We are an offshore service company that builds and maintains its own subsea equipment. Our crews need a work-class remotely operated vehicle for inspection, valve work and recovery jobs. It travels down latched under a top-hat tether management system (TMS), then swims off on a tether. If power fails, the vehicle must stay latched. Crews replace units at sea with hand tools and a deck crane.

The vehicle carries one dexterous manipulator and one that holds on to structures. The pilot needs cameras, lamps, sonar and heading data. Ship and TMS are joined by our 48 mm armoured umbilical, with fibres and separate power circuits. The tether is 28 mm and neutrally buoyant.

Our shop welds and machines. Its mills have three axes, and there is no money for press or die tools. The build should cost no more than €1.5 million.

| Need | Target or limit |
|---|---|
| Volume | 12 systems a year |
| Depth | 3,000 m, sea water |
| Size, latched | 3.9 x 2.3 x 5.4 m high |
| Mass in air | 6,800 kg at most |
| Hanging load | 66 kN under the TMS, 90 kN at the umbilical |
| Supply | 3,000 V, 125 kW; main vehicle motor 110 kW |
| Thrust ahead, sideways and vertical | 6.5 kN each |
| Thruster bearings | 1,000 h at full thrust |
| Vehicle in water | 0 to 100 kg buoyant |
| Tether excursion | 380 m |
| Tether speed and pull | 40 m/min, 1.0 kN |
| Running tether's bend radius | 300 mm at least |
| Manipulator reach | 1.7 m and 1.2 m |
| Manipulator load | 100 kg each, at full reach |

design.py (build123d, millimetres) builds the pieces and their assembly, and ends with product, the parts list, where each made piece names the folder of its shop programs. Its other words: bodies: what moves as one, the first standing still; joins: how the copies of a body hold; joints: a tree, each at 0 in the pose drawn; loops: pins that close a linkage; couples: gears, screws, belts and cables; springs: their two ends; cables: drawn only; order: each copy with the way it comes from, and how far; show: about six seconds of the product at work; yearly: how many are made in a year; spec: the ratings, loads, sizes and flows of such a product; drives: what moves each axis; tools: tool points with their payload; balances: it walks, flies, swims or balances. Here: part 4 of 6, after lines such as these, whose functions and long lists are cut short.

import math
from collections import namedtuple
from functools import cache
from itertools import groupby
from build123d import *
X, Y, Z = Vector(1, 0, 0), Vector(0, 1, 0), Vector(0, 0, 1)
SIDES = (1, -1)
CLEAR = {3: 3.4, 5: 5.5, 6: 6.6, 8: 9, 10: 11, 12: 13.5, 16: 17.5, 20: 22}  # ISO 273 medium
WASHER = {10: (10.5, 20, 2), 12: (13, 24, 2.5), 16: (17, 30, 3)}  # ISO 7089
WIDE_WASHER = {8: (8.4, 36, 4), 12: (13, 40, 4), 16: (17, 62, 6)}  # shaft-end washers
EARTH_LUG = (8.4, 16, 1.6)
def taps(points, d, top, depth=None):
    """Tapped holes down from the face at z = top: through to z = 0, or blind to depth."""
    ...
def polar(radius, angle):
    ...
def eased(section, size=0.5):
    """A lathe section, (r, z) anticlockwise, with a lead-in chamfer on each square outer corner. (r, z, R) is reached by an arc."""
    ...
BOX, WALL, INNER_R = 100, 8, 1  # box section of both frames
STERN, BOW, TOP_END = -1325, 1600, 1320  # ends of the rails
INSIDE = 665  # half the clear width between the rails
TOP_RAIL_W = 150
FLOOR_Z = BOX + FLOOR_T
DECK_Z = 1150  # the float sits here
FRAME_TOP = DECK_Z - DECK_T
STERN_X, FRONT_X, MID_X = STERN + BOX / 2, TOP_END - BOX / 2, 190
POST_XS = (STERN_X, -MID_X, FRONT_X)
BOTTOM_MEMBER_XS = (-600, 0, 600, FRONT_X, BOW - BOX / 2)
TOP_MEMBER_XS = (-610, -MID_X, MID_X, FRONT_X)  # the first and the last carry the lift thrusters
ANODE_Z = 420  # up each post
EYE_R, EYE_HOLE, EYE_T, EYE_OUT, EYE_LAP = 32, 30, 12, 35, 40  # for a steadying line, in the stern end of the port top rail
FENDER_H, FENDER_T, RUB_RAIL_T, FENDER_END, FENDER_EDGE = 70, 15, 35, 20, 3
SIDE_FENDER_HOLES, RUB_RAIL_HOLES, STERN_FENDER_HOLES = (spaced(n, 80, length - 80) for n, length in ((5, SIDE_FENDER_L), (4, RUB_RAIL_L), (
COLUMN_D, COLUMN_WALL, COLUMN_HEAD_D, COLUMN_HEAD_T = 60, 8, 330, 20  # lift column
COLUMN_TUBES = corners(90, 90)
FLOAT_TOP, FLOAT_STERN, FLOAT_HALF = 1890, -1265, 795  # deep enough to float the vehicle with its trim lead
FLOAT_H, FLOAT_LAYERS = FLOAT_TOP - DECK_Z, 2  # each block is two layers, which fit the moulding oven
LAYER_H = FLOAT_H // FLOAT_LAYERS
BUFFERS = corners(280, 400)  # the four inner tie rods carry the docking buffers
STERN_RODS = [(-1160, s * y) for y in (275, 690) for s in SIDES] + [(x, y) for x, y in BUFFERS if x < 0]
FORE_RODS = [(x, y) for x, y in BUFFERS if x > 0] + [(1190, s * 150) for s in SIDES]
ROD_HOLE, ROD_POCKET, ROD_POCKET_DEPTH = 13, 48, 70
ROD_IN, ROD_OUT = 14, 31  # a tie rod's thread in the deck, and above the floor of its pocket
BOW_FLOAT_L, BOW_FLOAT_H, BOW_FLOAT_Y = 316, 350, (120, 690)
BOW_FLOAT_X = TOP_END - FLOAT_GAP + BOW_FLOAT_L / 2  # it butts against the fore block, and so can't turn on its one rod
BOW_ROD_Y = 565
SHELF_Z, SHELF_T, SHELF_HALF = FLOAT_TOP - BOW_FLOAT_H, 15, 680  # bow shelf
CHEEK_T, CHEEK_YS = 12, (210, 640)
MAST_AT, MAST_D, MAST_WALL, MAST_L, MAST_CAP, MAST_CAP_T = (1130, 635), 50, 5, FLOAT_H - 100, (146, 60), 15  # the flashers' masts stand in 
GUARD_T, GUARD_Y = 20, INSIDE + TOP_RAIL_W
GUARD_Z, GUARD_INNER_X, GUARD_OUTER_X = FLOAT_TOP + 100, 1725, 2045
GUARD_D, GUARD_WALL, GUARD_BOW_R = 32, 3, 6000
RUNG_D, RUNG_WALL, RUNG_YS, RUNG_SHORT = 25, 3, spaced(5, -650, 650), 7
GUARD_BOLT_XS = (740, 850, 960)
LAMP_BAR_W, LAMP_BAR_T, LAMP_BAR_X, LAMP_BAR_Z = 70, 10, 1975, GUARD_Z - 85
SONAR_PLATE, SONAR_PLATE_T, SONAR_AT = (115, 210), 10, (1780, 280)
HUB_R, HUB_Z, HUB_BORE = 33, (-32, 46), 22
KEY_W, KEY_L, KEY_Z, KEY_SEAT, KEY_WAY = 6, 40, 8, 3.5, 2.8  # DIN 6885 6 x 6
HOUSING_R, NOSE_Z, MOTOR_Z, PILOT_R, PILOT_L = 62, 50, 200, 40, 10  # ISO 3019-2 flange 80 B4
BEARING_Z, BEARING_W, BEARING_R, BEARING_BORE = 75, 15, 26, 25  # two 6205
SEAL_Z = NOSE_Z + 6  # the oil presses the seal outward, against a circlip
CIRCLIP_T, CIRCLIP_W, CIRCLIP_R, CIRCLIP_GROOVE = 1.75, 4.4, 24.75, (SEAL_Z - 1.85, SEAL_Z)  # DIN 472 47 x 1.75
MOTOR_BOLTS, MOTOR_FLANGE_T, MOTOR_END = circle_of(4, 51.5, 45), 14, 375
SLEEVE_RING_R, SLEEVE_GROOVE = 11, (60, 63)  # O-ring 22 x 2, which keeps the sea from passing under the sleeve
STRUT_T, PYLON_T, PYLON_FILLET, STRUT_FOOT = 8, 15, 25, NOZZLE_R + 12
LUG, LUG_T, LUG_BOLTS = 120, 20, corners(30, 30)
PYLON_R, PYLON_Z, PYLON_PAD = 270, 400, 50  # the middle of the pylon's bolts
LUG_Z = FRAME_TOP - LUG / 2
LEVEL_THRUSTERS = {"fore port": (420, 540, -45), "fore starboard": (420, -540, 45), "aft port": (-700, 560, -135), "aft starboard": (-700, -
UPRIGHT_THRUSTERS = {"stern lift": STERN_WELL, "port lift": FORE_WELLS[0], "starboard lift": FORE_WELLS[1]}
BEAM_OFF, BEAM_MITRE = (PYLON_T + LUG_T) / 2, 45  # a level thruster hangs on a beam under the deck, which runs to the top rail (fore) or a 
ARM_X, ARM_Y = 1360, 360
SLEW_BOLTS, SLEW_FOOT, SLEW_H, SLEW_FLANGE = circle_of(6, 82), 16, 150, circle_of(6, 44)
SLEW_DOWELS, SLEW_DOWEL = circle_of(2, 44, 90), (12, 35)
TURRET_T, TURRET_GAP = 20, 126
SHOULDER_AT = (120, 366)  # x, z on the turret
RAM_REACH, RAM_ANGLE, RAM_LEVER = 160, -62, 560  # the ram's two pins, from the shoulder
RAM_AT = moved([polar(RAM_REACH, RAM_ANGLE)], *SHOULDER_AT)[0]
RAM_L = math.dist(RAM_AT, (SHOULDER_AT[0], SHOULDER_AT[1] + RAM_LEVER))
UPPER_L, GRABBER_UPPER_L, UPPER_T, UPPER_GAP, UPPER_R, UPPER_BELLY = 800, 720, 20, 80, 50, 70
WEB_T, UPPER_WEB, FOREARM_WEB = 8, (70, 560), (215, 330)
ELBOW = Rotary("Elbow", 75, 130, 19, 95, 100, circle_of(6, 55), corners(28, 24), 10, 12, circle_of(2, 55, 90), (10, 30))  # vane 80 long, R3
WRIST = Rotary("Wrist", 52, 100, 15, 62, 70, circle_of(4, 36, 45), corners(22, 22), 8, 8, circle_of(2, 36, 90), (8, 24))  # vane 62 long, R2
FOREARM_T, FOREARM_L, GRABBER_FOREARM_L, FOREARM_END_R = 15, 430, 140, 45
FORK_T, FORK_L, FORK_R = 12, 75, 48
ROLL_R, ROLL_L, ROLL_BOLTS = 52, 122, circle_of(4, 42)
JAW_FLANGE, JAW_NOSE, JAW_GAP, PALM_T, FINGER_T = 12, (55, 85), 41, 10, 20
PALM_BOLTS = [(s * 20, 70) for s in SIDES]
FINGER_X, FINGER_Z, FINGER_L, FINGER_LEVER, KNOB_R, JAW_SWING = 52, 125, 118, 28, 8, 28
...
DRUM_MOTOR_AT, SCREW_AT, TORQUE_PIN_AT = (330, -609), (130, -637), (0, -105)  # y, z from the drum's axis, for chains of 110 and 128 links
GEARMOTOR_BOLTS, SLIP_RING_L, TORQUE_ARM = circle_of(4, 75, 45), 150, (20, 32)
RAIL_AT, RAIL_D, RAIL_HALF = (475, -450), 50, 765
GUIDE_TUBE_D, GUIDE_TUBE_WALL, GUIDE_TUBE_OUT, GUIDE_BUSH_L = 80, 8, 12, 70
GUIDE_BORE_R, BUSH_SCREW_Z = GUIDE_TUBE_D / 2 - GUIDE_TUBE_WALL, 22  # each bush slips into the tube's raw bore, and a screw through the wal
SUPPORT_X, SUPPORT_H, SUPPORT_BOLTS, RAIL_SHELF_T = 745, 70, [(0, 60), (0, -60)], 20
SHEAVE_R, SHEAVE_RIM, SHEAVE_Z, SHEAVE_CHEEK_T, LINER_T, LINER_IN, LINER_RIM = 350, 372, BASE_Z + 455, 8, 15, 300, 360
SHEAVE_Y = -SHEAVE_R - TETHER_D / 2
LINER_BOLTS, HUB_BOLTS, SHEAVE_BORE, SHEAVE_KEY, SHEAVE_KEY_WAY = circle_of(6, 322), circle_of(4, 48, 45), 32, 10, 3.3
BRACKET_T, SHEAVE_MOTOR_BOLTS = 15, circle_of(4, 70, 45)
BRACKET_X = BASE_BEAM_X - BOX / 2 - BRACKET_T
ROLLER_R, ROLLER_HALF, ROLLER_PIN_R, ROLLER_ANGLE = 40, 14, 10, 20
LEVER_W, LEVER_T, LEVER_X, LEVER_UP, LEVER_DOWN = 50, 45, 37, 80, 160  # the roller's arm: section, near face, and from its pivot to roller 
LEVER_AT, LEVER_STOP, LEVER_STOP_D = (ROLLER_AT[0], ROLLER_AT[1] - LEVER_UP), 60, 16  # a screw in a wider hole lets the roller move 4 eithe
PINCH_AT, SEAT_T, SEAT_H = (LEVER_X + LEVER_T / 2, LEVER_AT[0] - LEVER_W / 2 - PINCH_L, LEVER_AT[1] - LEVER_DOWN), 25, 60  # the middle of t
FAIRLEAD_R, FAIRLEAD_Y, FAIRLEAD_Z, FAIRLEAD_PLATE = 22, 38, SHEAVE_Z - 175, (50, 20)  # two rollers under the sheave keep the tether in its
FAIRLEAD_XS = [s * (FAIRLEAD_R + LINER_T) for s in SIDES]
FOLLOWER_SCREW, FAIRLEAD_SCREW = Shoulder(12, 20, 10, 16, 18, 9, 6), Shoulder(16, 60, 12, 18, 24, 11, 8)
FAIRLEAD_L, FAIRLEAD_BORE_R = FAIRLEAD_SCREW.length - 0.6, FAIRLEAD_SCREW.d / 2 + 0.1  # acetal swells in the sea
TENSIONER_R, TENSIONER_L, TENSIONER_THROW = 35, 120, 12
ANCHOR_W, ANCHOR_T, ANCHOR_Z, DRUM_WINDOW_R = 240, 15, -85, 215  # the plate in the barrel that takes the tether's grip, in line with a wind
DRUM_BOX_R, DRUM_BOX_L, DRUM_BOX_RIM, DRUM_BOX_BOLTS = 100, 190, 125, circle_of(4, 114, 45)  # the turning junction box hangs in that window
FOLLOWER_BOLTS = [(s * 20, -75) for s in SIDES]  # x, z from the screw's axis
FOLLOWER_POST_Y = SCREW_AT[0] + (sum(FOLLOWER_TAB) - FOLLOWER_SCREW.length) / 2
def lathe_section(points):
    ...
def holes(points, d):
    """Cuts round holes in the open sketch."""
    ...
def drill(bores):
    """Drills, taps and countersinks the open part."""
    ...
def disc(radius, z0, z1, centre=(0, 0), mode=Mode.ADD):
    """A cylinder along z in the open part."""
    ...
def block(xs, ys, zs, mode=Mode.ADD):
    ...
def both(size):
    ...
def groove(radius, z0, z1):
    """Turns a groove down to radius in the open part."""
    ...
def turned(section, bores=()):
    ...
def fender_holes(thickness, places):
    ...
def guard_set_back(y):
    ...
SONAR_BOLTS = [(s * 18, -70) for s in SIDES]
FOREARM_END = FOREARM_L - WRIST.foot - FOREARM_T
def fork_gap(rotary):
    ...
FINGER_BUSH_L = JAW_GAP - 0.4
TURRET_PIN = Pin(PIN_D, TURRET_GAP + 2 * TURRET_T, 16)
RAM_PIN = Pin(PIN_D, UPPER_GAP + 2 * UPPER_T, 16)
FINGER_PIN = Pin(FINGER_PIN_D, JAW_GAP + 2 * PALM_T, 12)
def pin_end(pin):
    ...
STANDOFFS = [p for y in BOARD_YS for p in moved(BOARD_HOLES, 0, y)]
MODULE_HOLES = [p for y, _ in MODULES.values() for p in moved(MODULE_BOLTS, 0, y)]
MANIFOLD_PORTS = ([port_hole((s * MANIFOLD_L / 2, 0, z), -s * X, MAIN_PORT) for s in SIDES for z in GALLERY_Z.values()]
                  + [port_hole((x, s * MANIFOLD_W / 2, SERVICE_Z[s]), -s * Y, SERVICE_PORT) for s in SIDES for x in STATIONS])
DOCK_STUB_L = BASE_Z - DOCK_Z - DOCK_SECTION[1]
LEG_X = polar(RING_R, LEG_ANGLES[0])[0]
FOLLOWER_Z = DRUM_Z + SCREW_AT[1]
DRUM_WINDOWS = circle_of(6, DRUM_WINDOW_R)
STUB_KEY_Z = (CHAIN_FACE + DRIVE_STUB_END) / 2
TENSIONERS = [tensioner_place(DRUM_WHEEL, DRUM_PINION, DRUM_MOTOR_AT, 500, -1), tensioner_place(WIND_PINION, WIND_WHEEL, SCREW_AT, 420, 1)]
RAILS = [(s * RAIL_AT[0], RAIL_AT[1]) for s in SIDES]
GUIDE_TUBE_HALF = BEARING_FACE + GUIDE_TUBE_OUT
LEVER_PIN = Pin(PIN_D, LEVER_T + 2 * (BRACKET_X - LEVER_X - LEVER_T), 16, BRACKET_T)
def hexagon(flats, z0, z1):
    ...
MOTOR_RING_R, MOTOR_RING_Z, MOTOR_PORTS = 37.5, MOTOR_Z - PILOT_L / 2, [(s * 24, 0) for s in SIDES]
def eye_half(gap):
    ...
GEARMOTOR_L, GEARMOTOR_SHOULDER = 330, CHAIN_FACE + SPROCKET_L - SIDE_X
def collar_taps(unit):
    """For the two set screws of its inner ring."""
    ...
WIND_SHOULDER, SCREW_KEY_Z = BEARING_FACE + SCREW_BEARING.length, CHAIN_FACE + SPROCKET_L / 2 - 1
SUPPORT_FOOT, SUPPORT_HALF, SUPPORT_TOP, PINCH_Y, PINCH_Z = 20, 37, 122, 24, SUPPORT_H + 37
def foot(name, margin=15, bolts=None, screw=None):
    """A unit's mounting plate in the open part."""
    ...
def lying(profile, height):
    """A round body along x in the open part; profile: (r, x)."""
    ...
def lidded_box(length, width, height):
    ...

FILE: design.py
def make_cartridge_valve():
    """Its seat is z = 0. Its stem steps down as the cavity does, with a waist at each of the four ports; the seals on its lands are left off."""
    with BuildPart() as valve:
        for d, z in CAVITY_STEPS:
            disc(d / 2 - 0.05, z + 1 - VALVE_SEAT, -MAIN_PORT.stud)
        for levels, waist, port in ((GALLERY_Z, 5, MAIN_PORT), (SERVICE_Z, 7, SERVICE_PORT)):
            for z in levels.values():
                groove(waist, z - VALVE_SEAT - port.bore / 2, z - VALVE_SEAT + port.bore / 2)
        disc(MAIN_PORT.d / 2, -MAIN_PORT.stud, 0)
        hexagon(MAIN_PORT.flats, 0, 14)
        disc(22, 14, COIL_H - 10)
        disc(10, COIL_H - 10, COIL_H)
    return valve.part


def make_trim_weight():
    with BuildPart() as weight:
        with BuildSketch():
            RectangleRounded(95, 270, 8)
            holes([(0, 0)], CLEAR[10])
        extrude(amount=TRIM_H)
    return weight.part


def make_anode():
    with BuildPart() as anode:
        with BuildSketch():
            SlotOverall(200, 66)
            holes([(0, 0)], CLEAR[8])
        extrude(amount=30)
    return anode.part


def make_lamp():
    with BuildPart() as lamp:
        foot("Lamp")
        block(both(14), both(20), (FOOT_T, 40))
        lying([(22, -70), (36, -55), (36, 15), (46, 25), (46, 60), (39, 60), (39, 56)], 66)
    return lamp.part


def make_camera():
    with BuildPart() as camera:
        foot("Camera")
        block(both(14), both(20), (FOOT_T, 40))
        lying([(25, -100), (38, -90), (38, 45), (43, 45), (43, 70), (32, 70), (32, 66)], 62)
    return camera.part


ZOOM_AXIS = (-76, 0, 30)  # it hangs beside its foot


def make_zoom_camera():
    with BuildPart() as camera:
        foot(None, 12, [(y, x) for x, y in ROTATOR_FLANGE], 6)
        block((ZOOM_AXIS[0], -30), both(12), (0, FOOT_T))
        revolve(Plane(ZOOM_AXIS, x_dir=X, z_dir=Y) * lathe_section([(0, -85), (28, -85), (40, -72), (40, 60), (46, 60), (46, 90), (34, 90), (34, 86), (0, 86)]), Axis(ZOOM_AXIS, Y))
    return camera.part


def make_sonar():
    with BuildPart() as sonar:
        with BuildSketch():
            with Locations((0, -28)):
                RectangleRounded(64, 112, 14)
            holes(SONAR_BOLTS, CLEAR[8])
        extrude(amount=FOOT_T)
        revolve(lathe_section([(0, -25), (12, -25), (12, FOOT_T), (28, FOOT_T), (28, 34), (50, 42), (50, 80), (0, 120, 52)]), Axis.Z)
    return sonar.part


TANK_TAPS = taps(PUMP_MOTOR_FEET, 10, TANK_H, 22)


def make_oil_tank():
    with BuildPart() as tank:
        foot("Oil tank")
        lidded_box(410, 280, TANK_H)
        drill(TANK_TAPS)
    return tank.part


def make_pump_motor():
    with BuildPart() as motor:
        foot(None, 15, PUMP_MOTOR_FEET, 10)
        block(both(60), both(60), (FOOT_T, 60))
        lying([(50, -290), (62, -280), (62, -215), (100, -205), (100, -160), (112, -150), (112, 140), (104, 150)], 170)
    return motor.part


def make_beacon():
    with BuildPart() as beacon:
        r = BEACON_D / 2
        revolve(lathe_section(eased([(0, 0), (r, 0), (r, BEACON_L - 90), (r - 12, BEACON_L - 80), (r - 12, BEACON_L), (0, BEACON_L)], 4)), Axis.Z)
    return beacon.part


def make_beacon_strap():
    """Its band and buckle are left off."""
    with BuildPart() as strap:
        with BuildSketch():
            for x, d in ((0, LEG_D), (BEACON_OFF, BEACON_D)):
                with Locations((x, 0)):
                    Circle(d / 2 + 9)
            holes([(0, 0)], LEG_D)
            holes([(BEACON_OFF, 0)], BEACON_D)
        extrude(amount=40)
    return strap.part


def make_wound_tether():
    """Seven layers; the outer one shows turn by turn."""
    crest = PACK_R - TETHER_D / 4
    turns = [(crest, TETHER_D * (k + 1) - DRUM_W / 2, 0.65 * TETHER_D) for k in range(TURNS)]
    return turned([(BARREL_R, -DRUM_W / 2), (crest, -DRUM_W / 2), *turns, (BARREL_R, DRUM_W / 2)])


def thimble_plan(inset):
    length, width = THIMBLE_SIZE
    with BuildSketch() as plan:
        with BuildLine():
            Spline((-length / 2, 0), (-20, width / 2 - 8), (length / 2 - 40, width / 2 - 25), (length / 2, 0), (length / 2 - 40, 25 - width / 2), (-20, 8 - width / 2), (-length / 2, 0))
        make_face()
        scale(by=(1 - 2 * inset / length, 1 - 2 * inset / width, 1), about=(0, 0, 0))
    return plan.sketch


def make_thimble():
    with BuildPart() as thimble:
        with BuildSketch():
            add(thimble_plan(0))
            add(thimble_plan(THIMBLE_WALL), mode=Mode.SUBTRACT)
        extrude(amount=THIMBLE_H, dir=Z)
    return thimble.part


def make_sling():
    """Lies on the deck: a bight round the termination, and its two legs drawn together into an eye round the thimble."""
    x, y = THIMBLE_AT
    eye, lining = thimble_plan(0), thimble_plan(-10)
    with BuildPart() as sling:
        with BuildSketch(Plane.XY.offset(-MESH_DROP)):
            with BuildLine():
                Spline((x + 50, y + 60), (-470, 72), (-384, 84), (-294, 135), (-178, 185), (-80, 215), (60, 180), (140, 60), (140, -110), (20, -195), (-130, -235), (-266, -195), (-400, -120), (-490, -45), (x + 50, y - 60))
                Line((x + 50, y - 60), (x + 50, y + 60))
            make_face()
            add(Pos(x, y) * lining)
            with BuildLine():
                Spline((-390, 0), (-277, 20), (-165, 60), (-75, 115), (55, 120), (92, 60), (92, -60), (55, -120), (-80, -122), (-173, -90), (-282, -44), (-390, 0))
            make_face(mode=Mode.SUBTRACT)
        extrude(amount=50 + MESH_DROP, dir=Z)
        block((-LIFT_BEAM_X - BOX / 2 - 10, 300), both(300), (-MESH_DROP, 0), Mode.SUBTRACT)  # it climbs onto the beams
        extrude(Pos(x, y) * eye, 60, Z, both=True, mode=Mode.SUBTRACT)
    return sling.part


# ================================================================ where each copy lies, what holds it, and when it goes in
# Screws in tapped holes go in with thread locker, which also keeps stainless and aluminium apart; all nuts are lock nuts.
PLACES, BODIES, JOINS, JOINTS, LOOPS, COUPLES, DRIVES, TOOLS, SPRINGS = {}, {"frame": []}, [], [], [], [], [], [], []


def at(x=0, y=0, z=0, up=Z, ahead=None):
    """A place whose z points up and whose x points ahead."""
    return Plane((x, y, z), x_dir=ahead or (Y if abs(up.X) > 0.9 else X), z_dir=up).location


def numbers(vector):
    return [round(v, 4) for v in vector]


class Bench:
    """A frame of reference on one body, and the steps that put pieces into it."""

    def __init__(self, frame=Location(), body="frame", steps=None):
        self.frame, self.body, self.steps = frame, body, [] if steps is None else steps

    def on(self, place=Location(), body=None):
        """The same steps, from another place or body."""
        return Bench(self.frame * place, body or self.body, self.steps)

    def aside(self, place=Location(), body=None):
        """A sub-assembly that is built apart."""
        return Bench(self.frame * place, body or self.body)

    def point(self, x=0, y=0, z=0):
        return (self.frame * Pos(x, y, z)).position

    def way(self, vector):
        return self.point(*vector) - self.point()

    def fit(self, piece, place=Location(), body=None, **joins):
        """Places one copy and gives its name. joins: weld=[copies], press=[copies] and so on."""
        PLACES.setdefault(piece, []).append(self.frame * place)
        copy = f"{piece}-{len(PLACES[piece])}"
        BODIES.setdefault(body or self.body, []).append(copy)
        JOINS.extend([copy, other, kind] for kind, others in joins.items() for other in others)
        return copy

    def step(self, copies, come, then=None):
        """come: the move out of its place, a list of such moves, or how it is formed in place; then: a further move, in the product's frame."""
        if isinstance(come, str):
            how = {"in_place": come}
        elif then is not None:
            how = {"path": [numbers(self.way(come)), numbers(then)]}
        elif isinstance(come, list):
            how = {"path": [numbers(self.way(move)) for move in come]}
        else:
            how = {"from": numbers(self.way(come).normalized()), "travel": round(come.length)}
        self.steps.append({"put": copies, **how})
        return copies

    def put(self, piece, place=Location(), come=Z * 300, body=None, **joins):
        return self.step([self.fit(piece, place, body, **joins)], come)[0]

    def each(self, piece, places, come=Z * 300, then=None, **joins):
        return self.step([self.fit(piece, place, **joins) for place in places], come, then)

    def unit(self, fixed, moving, body, place=Location(), come=Z * 300, turned_by=0):
        """The two parts of a bought unit."""
        return self.step([self.fit(fixed, place), self.fit(moving, place * Rot(0, 0, turned_by), body)], come)

    def take(self, group, name, come=Z * 300):
        self.steps.append({"group": name, "steps": group.steps})
        self.step(["@" + name], come)

    def screws(self, d, length, points, z, grip=None, lift=0, then=None):
        """Cap screws whose heads bear on the plane at z; with grip, lock nuts that far under it."""
        self.each(f"Screw M{d}x{length}", [Pos(x, y, z) for x, y in points], Z * (lift or length + 5), then)
        if grip:
            self.each(f"Nut M{d}", [at(x, y, z - grip, -Z) for x, y in points], -Z * (lift or length - grip + 5), then)

    def washed(self, d, length, points, z, lift=0, then=None):
        """Cap screws on plain washers."""
        self.each(f"Washer M{d}", [Pos(x, y, z) for x, y in points], Z * (lift or 30), then)
        self.screws(d, length, points, z + WASHER[d][2], lift=lift, then=then)

    def earth(self, x, y, z=0):
        self.put("Earth lug", Pos(x, y, z), Z * 30)
        self.screws(8, 12, [(x, y)], z + EARTH_LUG[2])

    def sunk(self, length, bores):
        for bore in bores:
            self.put(f"Sunk screw M8x{length}", Plane(bore.at, z_dir=-bore.along).location, bore.along * -60)

    def pin(self, piece, pin, x, z):
        """A headed pin along y, with its washer and lock nut."""
        face = self.on(at(x, -pin.span / 2, z, Y))
        face.put(piece, come=-Z * (pin_end(pin) + 5))
        face.put(f"Washer M{pin.thread}", Pos(0, 0, pin.span + pin.through), Z * 40)
        face.put(f"Nut M{pin.thread}", Pos(0, 0, pin.span + pin.through + WASHER[pin.thread][2]), Z * 40)

    def end_washer(self, d, length, z):
        """Keeps a hub on its shaft."""
        self.put(f"End washer M{d}", Pos(0, 0, z), Z * 30)
        self.screws(d, length, [(0, 0)], z + WIDE_WASHER[d][2])

    def units(self, units, z, length, come=Z * 80):
        """Bought units, bolted down by their feet."""
        for name, x, y, heading in units:
            spot = self.on(Pos(x, y, z) * Rot(0, 0, heading))
            lift, out = CARRIED_IN.get(name, (0, None))
            spot.each(name, [Location()], Z * lift if lift else come, out)
            spot.screws(UNIT_SCREW[name], length, UNIT_FEET[name], FOOT_T, lift=lift, then=out)

    def joint(self, name, moves, axis=Z, kind="hinge", drive=None, **more):
        """A joint at this frame's origin. drive: the motor's two copies, rated and peak load, speed, and what holds it without power."""
        JOINTS.append({"name": name, "type": kind, "on": self.body, "moves": moves, "at": numbers(self.point()), "axis": numbers(self.way(axis)), **more})
        if drive:
            by, rated, peak, speed, *brake = drive
            DRIVES.append({"joint": name, "by": by, "rated": rated, "peak": peak, "speed": speed, "brake": bool(brake)})
        return self.on(body=moves)


def edgewise(thickness, y=0):
    """For a plate drawn in x and z: its middle lies at y."""
    return at(0, y + thickness / 2, 0, -Y)


THRUSTERS = {**{name: at(x, y, LUG_Z - PYLON_R, Vector(*polar(1, heading)), Z) for name, (x, y, heading) in LEVEL_THRUSTERS.items()},
             **{name: at(x, y, LUG_Z + PYLON_Z, -Z) for name, (x, y) in UPRIGHT_THRUSTERS.items()}}


def lug_side(name):
    """On which side of its pylon, in a thruster's own y, the lug or beam lies. Beams lie inboard, so that their thrusters come out sideways."""
    x, y, _ = LEVEL_THRUSTERS.get(name, (0, 0, 0))
    return -1 if x * y < 0 else 1


def lay_frame(rov):
    """TIG-welded in a jig."""
    low, high = BOX / 2, FRAME_TOP - BOX / 2
    rails = rov.each("Bottom rail", [at(STERN, s * (INSIDE + BOX / 2), low, X, s * Y) for s in SIDES])
    members = [rov.put("Stern member", at(STERN_X, -INSIDE, low, Y, -X), weld=rails), *rov.each("Cross member", [at(x, -INSIDE, low, Y) for x in BOTTOM_MEMBER_XS], weld=rails)]
    floor = rov.put("Floor", Pos(0, 0, BOX), weld=members)
    posts = [rov.each("Post", [at(x, s * (INSIDE + BOX / 2), BOX, Z, -s * Y) for x in POST_XS], weld=[rail]) for s, rail in zip(SIDES, rails)]
    tops = [rov.put("Top rail", at(STERN, s * (INSIDE + TOP_RAIL_W / 2), high, X, s * Y), weld=row) for s, row in zip(SIDES, posts)]
    for s, rail in zip(SIDES, tops):
        rov.each("Crush sleeve", [at(x, s * INSIDE, high, s * Y) for x in GUARD_BOLT_XS], s * Y * 200, weld=[rail])
    members = [rov.put("Stern member", at(STERN_X, -INSIDE, high, Y, -X), weld=tops), *rov.each("Cross member", [at(x, -INSIDE, high, Y) for x in TOP_MEMBER_XS], weld=tops)]
    deck = rov.put("Float deck", Pos(0, 0, FRAME_TOP), weld=tops + members)
    tubes = rov.each("Column tube", [Pos(x, y, FLOOR_Z) for x, y in COLUMN_TUBES], Z * 1100, weld=[floor, deck])
    rov.put("Column head", Pos(0, 0, FLOAT_TOP - COLUMN_HEAD_T), weld=tubes)
    for name, (x, y) in UPRIGHT_THRUSTERS.items():
        rov.put("Thruster lug", at(x + PYLON_R, y - PYLON_T / 2 - LUG_T, LUG_Z, Y), -Z * 150, weld=[deck, members[-1 if x > 0 else 1]])
    for name, (x, y, _) in LEVEL_THRUSTERS.items():
        side = lug_side(name)
        piece, longer, root = ("Fore", side, tops[y < 0]) if x > 0 else ("Aft", -side, members[1])
        rov.put(f"{piece} thruster beam", THRUSTERS[name] * at(PYLON_R, side * BEAM_OFF, PYLON_Z + LUG / 2, -Z, longer * Y), -Z * 150, weld=[deck, root])
    for s in SIDES:
        stand = rov.on(Pos(MAST_AT[0], s * MAST_AT[1], DECK_Z))
        mast = stand.put("Flasher mast", weld=[deck])
        stand.put("Mast cap", Pos(0, 0, MAST_L), weld=[mast])
    rov.put("Stern eye", at(STERN - EYE_OUT, GUARD_Y - WALL, high, -Y), -X * 100, weld=tops[:1])
    cheeks = rov.each("Bow cheek", [edgewise(CHEEK_T, s * y) for y in CHEEK_YS for s in SIDES], X * 300, weld=members[-1:])
    rov.put("Bow shelf", Pos(0, 0, SHELF_Z - SHELF_T), weld=cheeks)


def lay_thruster(rov, name, place):
    case = rov.aside(place)
    housing = case.put("Thruster housing")
    fins = [case.on(Rot(0, 0, angle)).put(piece, edgewise(t), X * 100, weld=[housing]) for piece, t, angle in (("Pylon", PYLON_T, 0), ("Strut", STRUT_T, 120), ("Strut", STRUT_T, 240))]
    case.put("Nozzle", come=-Z * 200, weld=fins)
    rotor = case.aside(body=name)
    shaft = rotor.put("Propeller shaft")
    for z in (BEARING_Z + BEARING_W, BEARING_Z):
        rotor.step([rotor.fit("Bearing inner ring", Pos(0, 0, z), press=[shaft]), case.fit("Bearing outer ring", Pos(0, 0, z))], -Z * 200)
    rotor.put("Sleeve O ring", Pos(0, 0, sum(SLEEVE_GROOVE) / 2), -Z * 200)
    case.take(rotor, name + " shaft")
    case.put("Bearing spacer")
    motor = case.aside()
    drive = motor.unit("Thruster motor", "Thruster motor shaft", name)
    motor.put("Motor O ring", Pos(0, 0, MOTOR_RING_Z), -Z * 80)
    case.take(motor, name + " motor")
    case.screws(8, 30, MOTOR_BOLTS, MOTOR_Z + MOTOR_FLANGE_T)
    case.put("Shaft seal", Pos(0, 0, SEAL_Z), -Z * 200, press=[housing])
    case.put("Seal circlip", Pos(0, 0, CIRCLIP_GROOVE[0]), -Z * 200, snap=[housing])
    rotor = case.joint(name, name, drive=(drive, 68, 72, 9000))  # 35 L/min and 260 kgf
    rotor.put("Wear sleeve", come=-Z * 200)
    rotor.put("Propeller key", Pos(HUB_BORE / 2 - KEY_SEAT, 0, KEY_Z), X * 20)
    rotor.put("Propeller", come=-Z * 200)
    rotor.put("Washer M16", at(0, 0, HUB_Z[0], -Z), -Z * 100)
    rotor.put("Nut M16", at(0, 0, HUB_Z[0] - WASHER[16][2], -Z), -Z * 100)
    out = Y * math.copysign(1, place.position.Y) if place.position.Y else -X  # each comes out of the finished vehicle, under the top frame
    rov.take(case, name + " thruster", [case.way(-Z * 150), out * 230, -Z * 100, out * 900] if name in LEVEL_THRUSTERS else [-Z * 580, out * 1200])
    side = lug_side(name)
    rov.on(place * at(PYLON_R, -side * PYLON_T / 2, PYLON_Z, -side * Y)).screws(12, 55, LUG_BOLTS, 0, PYLON_T + LUG_T, 90, -Z * 260)


PODS = {}


def lay_pod(host, name, boards, come):
    """host: a frame whose z runs along the pod from its blank end, with y up."""
    PODS[name] = host, boards
    pod = host.aside()
    pod.put("Pod tube")
    for piece, place in (("Blank cap", at(0, 0, 0, -Z)), ("Connector cap", Pos(0, 0, POD_L))):
        cap = pod.aside(place)
        cap.put(piece)
        for z0, z1 in POD_GROOVES:
            cap.put("Pod O ring", Pos(0, 0, (z0 + z1) / 2), -Z * 60)
        if piece == "Blank cap":
            cap.put("Relief valve", Pos(0, 0, CAP_T), Z * 60)
        else:
            for part, (x, y) in zip(["Bulkhead connector"] * 4 + ["Optical connector", "Depth sensor"], PENETRATORS):
                cap.put(part, Pos(x, y, CAP_T), Z * 60)
            rack = cap.aside(at(0, CHASSIS_Y, -CAP_SPIGOT, Y))
            chassis = rack.put("Chassis")
            rack.each("Standoff", [Pos(x, y, BOARD_Z - STANDOFF_L) for x, y in STANDOFFS[: 4 * boards]], Z * 30, press=[chassis])
            for module, (y, _) in MODULES.items():
                rack.put(module, at(0, y, 0, -Z), -Z * 60)
            rack.screws(3, 20, MODULE_HOLES, CHASSIS_T)
            cap.take(rack, name + " rack", -Z * 60)
            inside = cap.on(at(0, 0, -CAP_SPIGOT, -Z, -X))
            inside.screws(6, 22, CHASSIS_BOLTS, CHASSIS_T)
            inside.earth(-POD_EARTH[0], POD_EARTH[1])
            rack = cap.on(at(0, CHASSIS_Y, -CAP_SPIGOT, Y))
            rack.each("Driver board", [Pos(0, y, BOARD_Z) for y in BOARD_YS[:boards]], Z * 60)
            rack.screws(3, 8, STANDOFFS[: 4 * boards], BOARD_Z + BOARD_T)
        pod.on(place).take(cap, f"{name} {piece.lower()}", Z * 500)
        pod.on(place).screws(6, 35, CAP_BOLTS, CAP_T)
    host.each("Pod seat", [Pos(0, -SADDLE_GAP / 2, z - SADDLE_T / 2) for z in SADDLE_ZS], Y * 80)
    host.take(pod, name, come)
    host.each("Pod clamp", [Pos(0, SADDLE_GAP / 2, z - SADDLE_T / 2) * Rot(0, 0, 180) for z in SADDLE_ZS], Y * 120)
    host.on(at(0, 0, 0, Y)).washed(10, 200, [(s * SADDLE_BOLT, -z) for z in SADDLE_ZS for s in SIDES], SADDLE_EAR + SADDLE_GAP / 2)


def lay_manifold(host, name, plugged):
    """plugged: which of MANIFOLD_PORTS take no hose."""
    bank = host.aside()
    bank.put("Manifold")
    bank.each("Cartridge valve", [Pos(x, 0, VALVE_SEAT) for x in STATIONS], Z * 150)
    for k, port in enumerate(MANIFOLD_PORTS):
        bank.put(("Main " if port.d == MAIN_PORT.d else "Service ") + ("plug" if k in plugged else "hose end"), at(*port.at, -port.along), port.along * -30)
    host.take(bank, name, Z * 80)
    host.washed(12, 170, MANIFOLD_BOLTS, MANIFOLD_H)


def lay_equipment(rov):
    under = rov.on(at(0, 0, FRAME_TOP, -Z))
    under.put("Tether grip", come=Z * 200)
    under.screws(10, 25, UNIT_FEET["Tether grip"], FOOT_T, lift=200)
    for point in FLOOR_EARTHS:
        rov.earth(*point, FLOOR_Z)
    rov.units(FLOOR_UNITS[:1], FLOOR_Z, 30)
    bed = rov.on(Pos(*POWER_UNIT_AT, FLOOR_Z))
    bed.each("Motor mount", [Pos(x, y, 0) for x, y in POWER_UNIT_FEET], Z * 40)
    bed.put("Power unit", Pos(0, 0, MOUNT_H), [Z * (MOUNT_STUD + 1), -X * 2000])
    bed.each("Nut M12", [Pos(x, y, MOUNT_H + FOOT_T) for x, y in POWER_UNIT_FEET], Z * 30)
    lay_manifold(rov.on(Pos(*FLOOR_MANIFOLDS[0], FLOOR_Z)), "fore manifold", [0])
    lay_manifold(rov.on(Pos(*FLOOR_MANIFOLDS[1], FLOOR_Z)), "aft manifold", [0, 3, 4, 8])
    lay_pod(rov.on(at(*FLOOR_POD, FLOOR_Z + SADDLE_H + SADDLE_GAP / 2, X)), "vehicle pod", 2, Y * 120)
    rov.units(FLOOR_UNITS[1:], FLOOR_Z, 30)
    for x, y, heading, count in TRIM_STACKS:
        stack = rov.on(Pos(x, y, FLOOR_Z) * Rot(0, 0, heading))
        for k in range(count):
            stack.put("Trim weight", Pos(0, 0, k * TRIM_H), [Z * 220, -Y * 150, X * 400] if heading else Z * 100)
        stack.screws(10, 90 * count + 20, [(0, 0)], count * TRIM_H)
    for s in SIDES:
        for x in POST_XS:
            face = rov.on(at(x, s * INSIDE, BOX + ANODE_Z, -s * Y, Z))
            face.put("Anode", come=[Z * 30, Y * s * math.copysign(150, x), -Z * 400])
            face.screws(8, 40, [(0, 0)], 30)


def lay_fork(link, side, end, rotary, thickness, length):
    """Two sides that straddle an actuator's flanges, welded to an end plate that begins at x = length."""
    plate = link.put(end, at(length, 0, 0, X, Z))
    return [link.put(side, at(0, s * fork_gap(rotary) / 2, 0, s * Y), -X * 100, weld=[plate]) for s in SIDES]


def bolt_fork(bench, rotary, output, thickness, length):
    """Shims fill the fork; then it is dowelled and bolted to both flanges of the actuator's output."""
    d, dowel_l = rotary.dowel
    for s in SIDES:
        bench.put(f"{rotary.name} shim", at(0, s * rotary.length / 2, 0, s * Y), Z * (2 * rotary.r + 10))
        face = bench.on(at(0, s * (fork_gap(rotary) / 2 + thickness), 0, s * Y))
        face.each(f"Dowel {d}x{dowel_l}", [Pos(x, y, -dowel_l) for x, y in rotary.dowels], Z * (dowel_l + 5), press=[output])
        face.screws(rotary.screw, length, rotary.bolts, 0)


def lay_jaw(wrist, arm, motor):
    """wrist: the roll motor's frame, z toward the fingertips."""
    hand = wrist.joint(f"{arm} roll", f"{arm} palm", drive=(motor, 170, 200, 210, "brake")).on(Pos(0, 0, ROLL_L) * Rot(0, 0, 90))
    cylinder = hand.unit("Jaw cylinder", "Jaw piston", f"{arm} piston", come=Z * 30)
    hand.screws(8, 25, ROLL_BOLTS, JAW_FLANGE)
    hand.joint(f"{arm} jaw", f"{arm} piston", kind="slide", range=[0, round(-2 * KNOB_AT[1], 1)], drive=(cylinder, 30000, 34000, 14, "valve"))
    for k, turn in enumerate((0, 180), 1):
        half, body, shoe = hand.on(Rot(0, 0, turn)), f"{arm} finger {k}", f"{arm} shoe {k}"
        claw = half.aside(at(FINGER_X, 0, FINGER_Z, -Y), body)
        leaves = [claw.put("Finger", Pos(0, 0, z), Z * 50) for z in (-FINGER_T, 0)]
        claw.put("Finger dowel", Pos(*FINGER_DOWEL, -FINGER_T), Z * 60, press=leaves)
        claw.put("Finger bush", Pos(0, 0, -FINGER_BUSH_L / 2), Z * 60, press=leaves)
        claw.put("Knob shoe", Pos(*KNOB_AT, -FINGER_T), Z * 60, shoe)
        half.take(claw, body, [X * 25, Y * 200])
        half.on(Pos(FINGER_X, 0, FINGER_Z)).joint(body, body, Y)
        knob = half.on(Pos(FINGER_X + KNOB_AT[0], 0, FINGER_Z + KNOB_AT[1]), f"{arm} piston").joint(shoe, shoe, X, "slide")
        LOOPS.append({"between": [shoe, body], "at": numbers(knob.point()), "axis": numbers(knob.way(Y))})
    for turn in (0, 180):
        side = hand.on(Rot(0, 0, turn) * at(0, -JAW_GAP / 2, 0, -Y))
        side.put("Palm", come=Z * 20)
        side.screws(8, 20, PALM_BOLTS, PALM_T)
    for s in SIDES:
        hand.pin("Finger pin", FINGER_PIN, s * FINGER_X, FINGER_Z)
    TOOLS.append({"on": leaves[0], "at": numbers(hand.point(0, 0, FINGER_Z + FINGER_L - 30)), "payload_kg": 100})


ARM_FRAMES = {}  # each link's bench, for the hoses


def lay_arm(rov, arm, y, dexterous):
    """The seven-function arm, or the five-function grabber, which has a short upper arm and no wrist pitch or yaw."""
    base = rov.on(Pos(ARM_X, y, FLOOR_Z))
    slew = base.unit("Slew actuator", "Slew output", f"{arm} turret", come=Z * 60)
    base.washed(12, 35, SLEW_BOLTS, SLEW_FOOT, lift=SLEW_H + 30)
    turret = base.joint(f"{arm} azimuth", f"{arm} turret", range=[-120, 120], drive=(slew, 1000, 1200, 40, "valve"))
    weldment = turret.aside()
    plate = weldment.put("Turret base", Pos(0, 0, SLEW_H))
    weldment.each("Turret cheek", [edgewise(TURRET_T, s * (TURRET_GAP + TURRET_T) / 2) for s in SIDES], weld=[plate])
    turret.take(weldment, f"{arm} turret", X * 400)
    turret.each("Dowel {}x{}".format(*SLEW_DOWEL), [Pos(x, y, SLEW_H + TURRET_T - SLEW_DOWEL[1]) for x, y in SLEW_DOWELS], Z * 40, press=slew[1:])
    turret.screws(10, 35, SLEW_FLANGE, SLEW_H + TURRET_T)

    length, fold = (UPPER_L, ARM_FOLD) if dexterous else (GRABBER_UPPER_L, GRABBER_FOLD)
    shoulder = turret.on(Pos(SHOULDER_AT[0], 0, SHOULDER_AT[1]) * Rot(0, -90, 0))
    upper = shoulder.aside(body=f"{arm} upper arm")
    end = length - ELBOW.foot - UPPER_T
    plate = upper.put("Elbow plate", at(end, 0, 0, X, Z))
    sides = [upper.put("Upper arm side" if dexterous else "Grabber arm side", at(0, s * UPPER_GAP / 2, 0, s * Y), -X * 100, weld=[plate]) for s in SIDES]
    upper.put("Upper arm web", Pos(sum(UPPER_WEB) / 2, 0, UPPER_R - WEB_T - 2), Z * 100, weld=sides)
    for s, side in zip(SIDES, sides):
        upper.put("Pivot bush", at(0, s * UPPER_GAP / 2, 0, s * Y), s * Y * 50, press=[side])
    elbow = upper.unit("Elbow actuator", "Elbow output", f"{arm} forearm", at(length, 0, 0, Y), X * 100, fold)
    upper.on(at(end, 0, 0, -X, Z)).screws(12, 40, ELBOW.foot_bolts, 0)
    turret.take(upper, f"{arm} upper arm", X * 400)
    turret.pin("Turret pin", TURRET_PIN, *SHOULDER_AT)

    ram = turret.on(at(RAM_AT[0], 0, RAM_AT[1], Vector(SHOULDER_AT[0] - RAM_AT[0], 0, SHOULDER_AT[1] + RAM_LEVER - RAM_AT[1]).normalized(), Y) * Rot(0, 0, -90))
    barrel_side = ram.joint(f"{arm} ram swing", f"{arm} ram barrel", Y)
    bushed = barrel_side.aside()
    cylinder = bushed.unit("Ram barrel", "Ram rod", f"{arm} ram rod")
    for part, body, z, gap in zip(cylinder, (bushed.body, f"{arm} ram rod"), (0, RAM_L), (TURRET_GAP, UPPER_GAP)):
        for s in SIDES:
            bushed.put("Pivot bush", at(0, s * (eye_half(gap) - UPPER_T), z, s * Y), s * Y * 50, body, press=[part])
    barrel_side.take(bushed, f"{arm} ram", X * 300)
    barrel_side.joint(f"{arm} ram stroke", f"{arm} ram rod", kind="slide")
    turret.pin("Turret pin", TURRET_PIN, *RAM_AT)
    # The ram gives 2,400 N m upright, 3,000 from 8 degrees on and 6,400 level
    upper = shoulder.joint(f"{arm} shoulder", f"{arm} upper arm", Y, range=[0, 120], drive=(cylinder, 3000, 5500, 30, "valve"))
    upper.pin("Ram pin", RAM_PIN, RAM_LEVER, 0)
    LOOPS.append({"between": [f"{arm} ram rod", upper.body], "at": numbers(upper.point(RAM_LEVER)), "axis": numbers(upper.way(Y))})

    forearm = upper.on(Pos(length, 0, 0) * Rot(0, fold, 0)).joint(f"{arm} elbow", f"{arm} forearm", Y, range=[-270 if dexterous else -150, 0], drive=(elbow, 1500, 1800, 40, "valve"))
    ARM_FRAMES[arm] = [turret, barrel_side, upper, forearm]
    link, end = forearm.aside(), FOREARM_END if dexterous else GRABBER_FOREARM_L - FOREARM_T
    sides = lay_fork(link, "Forearm side" if dexterous else "Grabber fork side", "Forearm plate", ELBOW, FOREARM_T, end)
    if dexterous:
        link.put("Forearm web", Pos(sum(FOREARM_WEB) / 2, 0, FOREARM_END_R - WEB_T - 2), Z * 100, weld=sides)
    bench, rotary, output, thickness, screws = forearm, ELBOW, elbow[1], FOREARM_T, (30, 30)
    for name, turn in (("pitch", WRIST_FOLD), ("yaw", 0)) * dexterous:
        axis = Pos(end + thickness + WRIST.foot, 0, 0) * Rot(90 * (name == "yaw"), 0, 0)
        actuator = link.unit("Wrist actuator", "Wrist actuator output", f"{arm} {name} link", axis * at(0, 0, 0, Y), X * 100, turn)
        link.on(at(end, 0, 0, -X, Z)).screws(8, screws[1], WRIST.foot_bolts, 0)
        bench.take(link, bench.body, X * 120)
        bolt_fork(bench, rotary, output, thickness, screws[0])
        bench = bench.on(axis * Rot(0, turn, 0)).joint(f"{arm} wrist {name}", f"{arm} {name} link", Y, range=[-90 - turn, 90 - turn], drive=(actuator, 700, 850, 60, "valve"))
        ARM_FRAMES[arm].append(bench)
        link, end, rotary, output, thickness, screws = bench.aside(), FORK_L, WRIST, actuator[1], FORK_T, (25, 25)
        lay_fork(link, "Wrist fork side", "Wrist plate", WRIST, FORK_T, FORK_L)
    wrist = at(end + thickness, 0, 0, X, Z)
    motor = link.unit("Wrist motor", "Wrist output", f"{arm} palm", wrist, X * 100)
    link.on(at(end, 0, 0, -X, Z)).screws(8, screws[1], WRIST.foot_bolts, 0)
    bench.take(link, bench.body, X * 120)
    bolt_fork(bench, rotary, output, thickness, screws[0])
    ARM_FRAMES[arm].append(bench.on(wrist))
    lay_jaw(bench.on(wrist), arm, motor)


def lay_camera_mount(rov):
    under = rov.on(at(*PAN_AT, SHELF_Z - SHELF_T, -Z))
    rotator = under.unit("Rotator", "Rotator output", "pan", come=Z * 60, turned_by=90)
    under.screws(6, 20, ROTATOR_BOLTS, 8, lift=ROTATOR_L + 25)
    yoke = rov.on(Pos(*PAN_AT, SHELF_Z - SHELF_T - ROTATOR_L) * Rot(0, 0, 90)).joint("camera pan", "pan", range=[-90, 90], drive=(rotator, 40, 50, 30, "worm"))
    yoke.put("Camera yoke", come=-Z * 60)
    yoke.on(at(0, 0, 0, -Z)).screws(6, 16, ROTATOR_FLANGE, YOKE_T)
    leg = yoke.on(at(YOKE_T - YOKE_REACH, 0, -TILT_DROP, X))
    rotator = leg.unit("Rotator", "Rotator output", "tilt", come=Z * 60)
    leg.screws(6, 14, ROTATOR_BOLTS, 8, lift=ROTATOR_L + 15)
    head = leg.on(Pos(0, 0, ROTATOR_L) * Rot(0, 0, 90)).joint("camera tilt", "tilt", range=[-60, 60], drive=(rotator, 40, 50, 30, "worm"))
    head.put("Zoom camera", come=Z * 40)
    head.screws(6, 22, [(y, x) for x, y in ROTATOR_FLANGE], FOOT_T)
    return leg, head

def lay_float(rov):
    rov.put("Bullet", Pos(0, 0, FLOAT_TOP))
    for bolt in BULLET_BOLTS:
        rov.screws(20, 75, [bolt], FLOAT_TOP + BULLET_FLANGE, BULLET_FLANGE + COLUMN_HEAD_T)
    rov.put("Bend stiffener", Pos(0, 0, FLOAT_TOP + BULLET_NOSE), Z * 60)
    rov.units(to_both_sides(("Flasher", MAST_AT)), DECK_Z + MAST_L + MAST_CAP_T, 25)
    blocks = [(["Lower stern", "Stern"], Pos(0, 0, DECK_Z), STERN_RODS, FLOAT_H), (["Fore"] * FLOAT_LAYERS, Pos(0, 0, DECK_Z), FORE_RODS, FLOAT_H),
              *[(["Bow"], Pos(BOW_FLOAT_X, 0, SHELF_Z) * Rot(0, 0, turn), [(0, BOW_ROD_Y)], BOW_FLOAT_H) for turn in (0, 180)]]
    for k, (layers, place, rods, height) in enumerate(blocks, 1):
        seat, pocket = rov.on(place), height - ROD_POCKET_DEPTH
        for layer, name in enumerate(layers):
            casting = seat.aside(Pos(0, 0, layer * LAYER_H))
            casting.put(f"{name} float")
            casting.put(f"{name} foam", come="poured")
            rov.take(casting, f"float block {k} layer {layer + 1}", Z * 1000)
        seat.each(f"Tie rod {ROD_IN + pocket + ROD_OUT}", [Pos(x, y, pocket + ROD_OUT) for x, y in rods], Z * 800)
        seat.each("End washer M12", [Pos(x, y, pocket) for x, y in rods])
        seat.each("Nut M12", [Pos(x, y, pocket + WIDE_WASHER[12][2]) for x, y in rods])
    rov.each("Docking buffer", [Pos(x, y, BUFFER_Z) for x, y in BUFFERS], Z * 100)


def lay_guard_and_fenders(rov):
    guard = rov.aside()
    tubes = [guard.put("Inner guard tube", Pos(GUARD_INNER_X, 0, GUARD_Z))]
    rungs = guard.each("Guard rung", [at(GUARD_INNER_X + RUNG_SHORT - guard_set_back(y), y, GUARD_Z, X) for y in RUNG_YS], X * 100, weld=tubes)
    tubes.append(guard.put("Outer guard tube", Pos(GUARD_OUTER_X, 0, GUARD_Z), X * 100, weld=rungs))
    sides = [guard.put("Guard side", edgewise(GUARD_T, s * (GUARD_Y + GUARD_T / 2)), s * Y * 100, weld=tubes) for s in SIDES]
    guard.put("Lamp bar", at(LAMP_BAR_X, -GUARD_Y, LAMP_BAR_Z, Y), -Z * 100, weld=sides)
    guard.put("Sonar plate", Pos(*SONAR_AT, GUARD_Z - GUARD_D / 2 - SONAR_PLATE_T), -Z * 100, weld=tubes[:1])
    rov.take(guard, "guard", Z * 900)
    perch = rov.on(Pos(*SONAR_AT, GUARD_Z - GUARD_D / 2))
    perch.put("Sonar")
    perch.screws(8, 22, SONAR_BOLTS, FOOT_T)
    low, high = BOX / 2, FRAME_TOP - BOX / 2
    strips = [("Stern fender", at(STERN - FENDER_T / 2, FENDER_END - INSIDE, z, Y, -X), FENDER_T, STERN_FENDER_HOLES) for z in (low, high)]
    for s in SIDES:
        rov.on(at(0, s * GUARD_Y, high, s * Y)).screws(12, 190, [(x, 0) for x in GUARD_BOLT_XS], GUARD_T, GUARD_T + TOP_RAIL_W, then=-Z * 200)
        strips += [("Side fender", at(STERN + FENDER_END, s * (INSIDE + BOX + FENDER_T / 2), low, X, s * Y), FENDER_T, SIDE_FENDER_HOLES),
                   ("Rub rail", at(STERN + FENDER_END, s * (GUARD_Y + RUB_RAIL_T / 2), high, X, s * Y), RUB_RAIL_T, RUB_RAIL_HOLES)]
    for piece, place, thickness, spots in strips:
        rov.on(place).put(piece, come=X * 100)
        rov.on(place).sunk(thickness + 10, fender_holes(thickness, spots))


RAIL_SHELVES = [Pos(sx * LEG_X, y, DRUM_Z + z - SUPPORT_H) * Rot(0, 0, 90 - 90 * sx) for sx in SIDES for y, z in RAILS]
BASE_BEAMS = [Rot(0, 0, turn) * at(BASE_BEAM_X, 0, BASE_Z + BOX / 2, -Y) for turn in (0, 180)]


def lay_tms_base(tms):
    """MAG-welded in a jig."""
    ring = tms.put("Ring", Pos(0, 0, BASE_Z + BOX / 2))
    beams = tms.each("Base beam", BASE_BEAMS, weld=[ring])
    beam_at = lambda x: beams[:1] if x > 0 else beams[1:]
    for x, y in HANGERS:
        tms.put("Latch hanger", Pos(x, y, LATCH_Z + LATCH_T), -Z * 100, weld=beam_at(x))
    stubs = [tms.put("Docking stub", Pos(x, y, BASE_Z - DOCK_STUB_L), -Z * 100, weld=beam_at(x)) for x, y in DOCK_STUBS]
    ribs = [tms.put("Docking rib", Rot(0, 0, turn) * Pos(0, 0, BASE_Z) * edgewise(DOCK_RIB_T, s * DOCK_RIB_Y), -Z * 100, weld=[ring, beam]) for turn, beam in zip((0, 180), beams) for s in SIDES]
    tms.put("Docking ring", Pos(0, 0, DOCK_Z + DOCK_SECTION[1] / 2), -Z * 100, weld=stubs + ribs)
    bracket = tms.put("Sheave bracket", at(BRACKET_X, 0, 0, X), weld=beams[:1])
    tms.put("Spring seat", at(*PINCH_AT, Y) * Pos(0, 0, -SEAT_T), -X * 30, weld=[bracket])
    tms.put("Fairlead bracket", at(0, FAIRLEAD_Y + FAIRLEAD_PLATE[1], FAIRLEAD_Z, -Y), -X * 30, weld=[bracket])
    tms.put("Follower post", edgewise(BRACKET_T, FOLLOWER_POST_Y - BRACKET_T / 2), weld=beams)
    for piece, turn, beam in zip(("Fore tray", "Aft tray"), (0, 180), beams):
        tms.put(piece, Rot(0, 0, turn) * Pos(0, 0, BASE_TOP), weld=[ring, beam])
    legs = {}
    for angle in LEG_ANGLES:
        legs[angle] = tms.put("Leg", Rot(0, 0, angle) * Pos(RING_R, 0, BASE_TOP), weld=[ring])
        tms.put("Leg cap", Rot(0, 0, angle) * Pos(RING_R, 0, BASE_TOP + LEG_H), weld=[legs[angle]])
        heel = tms.on(Rot(0, 0, angle) * Pos(RING_R, 0, BASE_TOP))
        heel.each("Leg gusset", [Rot(0, 0, 90 * s) * Pos(LEG_D / 2, 0) * edgewise(GUSSET_T) for s in SIDES], X * 150, weld=[ring, legs[angle]])
    for place, angle in zip(RAIL_SHELVES, (30, 330, 150, 210)):
        tms.on(place).put("Rail shelf", Pos(0, 0, -RAIL_SHELF_T), -X * 100, weld=[legs[angle]])
    return legs


def lay_latch(tms):
    latch = tms.aside(Pos(0, 0, LATCH_Z))
    plate = latch.put("Latch plate")
    latch.put("Funnel", at(0, 0, 0, -Z), -Z * 150, weld=[plate])
    for turn in (0, 180):
        side = latch.on(Rot(0, 0, turn) * Pos(0, 0, LATCH_T))
        side.put("Pawl guide")
        side.screws(12, 80, GUIDE_BOLTS, GUIDE_H)
    tms.take(latch, "latch", -Z * 400)
    tms.on(at(0, 0, LATCH_Z, -Z)).screws(20, 70, HANGERS, 0)
    casting = tms.aside(Pos(0, 0, LANDING_Z))
    casting.put("Landing ring")
    casting.put("Landing foam", come="poured")
    tms.take(casting, "landing ring", -Z * 300)
    tms.on(at(0, 0, DOCK_Z, -Z)).washed(12, 140, LANDING_BOLTS, LANDING_GRIP, lift=200)


def lay_pawls(tms):
    """Each pawl slides into its guide from outside, together with its spring and cylinder."""
    for k, turn in enumerate((0, 180), 1):
        side, body = tms.on(Rot(0, 0, turn) * Pos(0, 0, LATCH_Z + LATCH_T)), f"pawl {k}"
        cartridge, rear = side.aside(), at(GUIDE_END, 0, PAWL_H / 2, X)
        cylinder = cartridge.unit("Latch cylinder", "Latch rod", body, rear)
        spring = cartridge.put("Pawl spring", rear * Pos(0, 0, -SPRING_L), -X * 200, body)
        cartridge.put("Pawl", Pos(PAWL_X, 0, 0), -X * 200, body)
        side.take(cartridge, body, X * 1000)
        side.on(rear).screws(8, 22, LATCH_RAM_BOLTS, 10)
        side.on(rear).joint(f"latch {k}", body, kind="slide", range=[0, PAWL_STROKE], drive=(cylinder, 2200, 2400, 30))
        SPRINGS.append({"copy": spring, "from": [body, numbers(side.point(GUIDE_END - SPRING_L, 0, PAWL_H / 2))], "to": ["tms", numbers(side.point(GUIDE_END, 0, PAWL_H / 2))]})


def lay_sheave(tms):
    axle = tms.on(at(0, SHEAVE_Y, SHEAVE_Z, X))
    motor = axle.unit("Sheave motor", "Sheave motor shaft", "sheave", Pos(0, 0, BRACKET_X + BRACKET_T), Z * 200)
    axle.screws(12, 30, SHEAVE_MOTOR_BOLTS, BRACKET_X + BRACKET_T + 16)
    wheel = axle.aside(body="sheave")
    wheel.put("Sheave hub")
    wheel.put("Sheave cheek", Pos(0, 0, -LINER_T - SHEAVE_CHEEK_T), -Z * 100)
    wheel.put("Sheave liner", Pos(0, 0, -LINER_T), Z * 100)
    wheel.put("Sheave liner", at(0, 0, LINER_T, -Z), Z * 100)
    wheel.put("Sheave cheek", Pos(0, 0, LINER_T), Z * 100)
    for d, bolts in ((10, HUB_BOLTS), (8, LINER_BOLTS)):
        wheel.screws(d, 60, bolts, LINER_T + SHEAVE_CHEEK_T, 2 * (LINER_T + SHEAVE_CHEEK_T))
    axle.take(wheel, "sheave", [-Z * 61, Y * 1900])
    axle.joint("drive sheave", "sheave", drive=(motor, 420, 490, 140, "brake")).on(at(0, 0, 0, -Z)).end_washer(8, 20, 25)
    pivot = tms.on(at(LEVER_X, *LEVER_AT, X))
    seat = tms.on(at(*PINCH_AT, Y))
    seat.screws(16, 25, [(0, 0)], 0)
    lever = pivot.aside(body="roller arm")
    arm = lever.put("Roller arm")
    for place, way in ((at(0, 0, UPPER_T, -Z), -Z), (Pos(0, 0, LEVER_T - UPPER_T), Z)):
        lever.put("Pivot bush", place, way * 50, press=[arm])
    heel = lever.on(at(-LEVER_W / 2, -LEVER_DOWN, LEVER_T / 2, -X))
    heel.screws(16, 25, [(0, 0)], 0)
    spring = heel.put("Pinch spring", come=Z * 30)
    idler = lever.on(Pos(0, LEVER_UP, -LEVER_X))
    idler.put("Roller pin", come=-Z * 60)
    idler.screws(12, 65, [(0, 0)], LEVER_X + LEVER_T)
    idler.put("Pinch roller", come=-Z * 60, body="roller")
    idler.on(at(0, 0, 0, -Z)).end_washer(8, 20, ROLLER_HALF + 0.5)
    pivot.take(lever, "roller arm", [X * 60, Y * 400])
    tms.on(at(BRACKET_X - LEVER_PIN.span / 2, *LEVER_AT, Z, -Y)).pin("Roller arm pin", LEVER_PIN, 0, 0)
    pivot.screws(10, 30, [(0, -LEVER_STOP)], BRACKET_X + BRACKET_T - LEVER_X)
    swing = round(math.degrees((LEVER_STOP_D - 10) / 2 / LEVER_STOP), 2)
    pivot.joint("roller arm", "roller arm", range=[-swing, swing], holds_by="load")
    idler.joint("pinch roller", "roller")
    SPRINGS.append({"copy": spring, "from": ["roller arm", numbers(heel.point())], "to": ["tms", numbers(seat.point())]})
    for k, x in enumerate(FAIRLEAD_XS, 1):
        spindle = tms.on(at(x, FAIRLEAD_Y, FAIRLEAD_Z, -Y))
        spindle.put("Fairlead roller", Pos(0, 0, (FAIRLEAD_SCREW.length - FAIRLEAD_L) / 2), -Y * 100, f"fairlead {k}")
        spindle.put("Fairlead screw", come=[Z * 85, -Y * 120, X * math.copysign(125, x)])
        spindle.joint(f"fairlead {k}", f"fairlead {k}")


CARRIAGE = at(-SHUTTLE / 2, 0, DRUM_Z, X)  # z along the drum, y up; it stands at the aft end of its stroke


def lay_carriage(tms):
    car = tms.aside(CARRIAGE, "carriage")
    tubes = car.each("Guide tube", [Pos(x, y, -GUIDE_TUBE_HALF) for x, y in RAILS])
    for s in SIDES:
        car.put("Carriage side", Pos(0, 0, SIDE_X if s > 0 else -BEARING_FACE), s * Z * 100, weld=tubes)
    for s in SIDES:
        for x, y in RAILS:
            end = car.on(at(x, y, s * (GUIDE_TUBE_HALF - GUIDE_BUSH_L), s * Z, s * X))
            end.put("Guide bush", come=Z * 100)
            end.on(at(0, 0, BUSH_SCREW_Z, -Y)).screws(6, 12, [(0, 0)], GUIDE_TUBE_D / 2)
    drive = car.on(Pos(*DRUM_MOTOR_AT, -SIDE_X))
    motor = drive.unit("Drum motor", "Drum motor shaft", "drum motor", come=Z * 200)
    drive.screws(12, 30, GEARMOTOR_BOLTS, 16, lift=GEARMOTOR_L + 20)
    car.on(at(*DRUM_MOTOR_AT, SIDE_X, -Z)).units([("Compensator", 0, 0, 90)], 0, 25, X * 200)

    drum = car.aside(body="drum")
    shell = drum.put("Drum barrel")
    drum.put("Tether anchor", Pos(0, 0, ANCHOR_Z), -Z * 320, weld=[shell])
    for s, stub in zip(SIDES, ("Slip ring stub", "Drive stub")):
        end = drum.on(at(0, 0, 0, s * Z))
        end.put(stub, weld=[end.put("Drum flange", Pos(0, 0, DRUM_W / 2), weld=[shell])])
    grip = drum.on(Pos(*DRUM_WINDOWS[0], ANCHOR_Z + ANCHOR_T))
    grip.put("Tether grip", come=Z * 450)
    grip.screws(10, 25, UNIT_FEET["Tether grip"], FOOT_T, lift=450)
    lid = drum.on(Pos(*DRUM_WINDOWS[0], STUB_Z[1]))
    lid.put("Drum box")
    lid.screws(8, 22, DRUM_BOX_BOLTS, FOOT_T)
    hung = drum.on(Pos(*DRUM_WINDOWS[3], STUB_Z[1]))
    hung.put("Compensator", at(0, 0, FOOT_T, -Z), Z * 400)
    hung.screws(10, 22, UNIT_FEET["Compensator"], FOOT_T)
    car.take(drum, "drum", Y * 750)
    wind = car.on(Pos(*SCREW_AT, 0))
    screw = wind.step([wind.fit("Wind screw", body="wind screw"), wind.fit("Wind follower", Pos(0, 0, SHUTTLE / 2), "tms")], -Y * 100)
    for bench, name, unit, body in ((car, "Drum", DRUM_BEARING, "drum"), (wind, "Screw", SCREW_BEARING, "wind screw")):
        for s in SIDES:
            face = bench.on(at(0, 0, s * BEARING_FACE, s * Z))
            face.unit(f"{name} bearing", f"{name} bearing insert", body, come=Z * 150)
            face.screws(12, 30, unit.bolts, 15)
            for bore in collar_taps(unit):
                face.put("Set screw M8x10", Plane(bore.at, z_dir=-bore.along).location, [bore.along * -15, Z * 200], body)

    car.put("Drum key", Pos(JOURNAL_R - STUB_KEY[3], 0, -STUB_KEY_Z), X * 30, "drum")
    wind.put("Wind spacer", Pos(0, 0, -CHAIN_FACE), -Z * 100, "wind screw")
    wind.put("Screw key", Pos(SCREW_BEARING.bore / 2 - SCREW_KEY[3], 0, -SCREW_KEY_Z), X * 30, "wind screw")
    wheels = {}
    for row, chain, pair in ((1, "Wind chain", (("Wind pinion", (0, 0), "drum"), ("Wind wheel", SCREW_AT, "wind screw"))), (2, "Drum chain", (("Drum wheel", (0, 0), "drum"), ("Drum pinion", DRUM_MOTOR_AT, "drum motor")))):
        z = -CHAIN_FACE - row * SPROCKET_L
        for piece, centre, body in pair:
            wheels[piece] = car.put(piece, Pos(*centre, z), -Z * 100, body)
        wheels[chain] = car.put(chain, Pos(0, 0, z), "wound")
    for centre, body, d, length, hub in (((0, 0), "drum", 16, 35, DRUM_WHEEL.hub), (DRUM_MOTOR_AT, "drum motor", 8, 20, DRUM_PINION.hub), (SCREW_AT, "wind screw", 8, 20, 0)):
        car.on(at(*centre, 0, -Z), body).end_washer(d, length, CHAIN_FACE + SPROCKET_L + hub)
    for place in TENSIONERS:
        skid = car.on(place * at(0, 0, -BEARING_FACE, -Z))
        skid.put("Chain tensioner", come=Z * 130)
        skid.on(Pos(TENSIONER_THROW, 0)).end_washer(12, 140, TENSIONER_L)
    car.put("Torque pin", Pos(*TORQUE_PIN_AT, BEARING_FACE), Z * 60)
    car.unit("Slip ring", "Slip ring rotor", "drum", Pos(0, 0, RING_STUB_END), Z * 100)
    car.screws(10, 30, [TORQUE_PIN_AT], RING_STUB_END + TORQUE_ARM[1])
    rails = car.on(body="tms").each("Shuttle rail", [Pos(x, y, SHUTTLE / 2 - RAIL_HALF) for x, y in RAILS], Z * 1300)
    fixed = Bench(tms.frame, "tms", car.steps)
    for k, place in enumerate(RAIL_SHELVES):
        support = fixed.on(place * Pos(SUPPORT_X - LEG_X, 0, 0))
        support.put("Rail support", come=X * 60, clamp=[rails[k % 2]])
        support.on(at(0, 0, PINCH_Z, Y)).screws(12, 45, [(0, 0)], PINCH_Y, lift=70)
    tms.take(car, "carriage", Z * 1500)
    for place in RAIL_SHELVES:
        tms.on(place * Pos(SUPPORT_X - LEG_X, 0, 0)).washed(16, 40, SUPPORT_BOLTS, SUPPORT_FOOT, lift=150, then=tms.way(Y * place.position.Y))
    tms.each("Shoulder screw", [at(x, FOLLOWER_POST_Y, FOLLOWER_Z + z, Y) for x, z in FOLLOWER_BOLTS], Y * 45)

    tms.on(CARRIAGE).joint("level wind", "carriage", kind="slide", range=[0, SHUTTLE])  # the drum is endless and the screw's groove turns the carriage back at each end
    car.joint("drum", "drum", drive=(motor, 600, 720, 120, "brake"))  # 110 kgf and 68 m/min on the outer layer
    drive.joint("drum motor", "drum motor")
    wind.joint("wind screw", "wind screw")
    COUPLES.extend([{"follows": "drum motor", "drive": "drum", "between": [wheels["Drum wheel"], wheels["Drum pinion"]][::-1], "belt": wheels["Drum chain"]},
                    {"follows": "wind screw", "drive": "drum", "between": [wheels["Wind wheel"], wheels["Wind pinion"]], "belt": wheels["Wind chain"]},
                    {"follows": "level wind", "drive": "wind screw", "ratio": SCREW_LEAD / 360, "between": screw[::-1], "unit": True}])
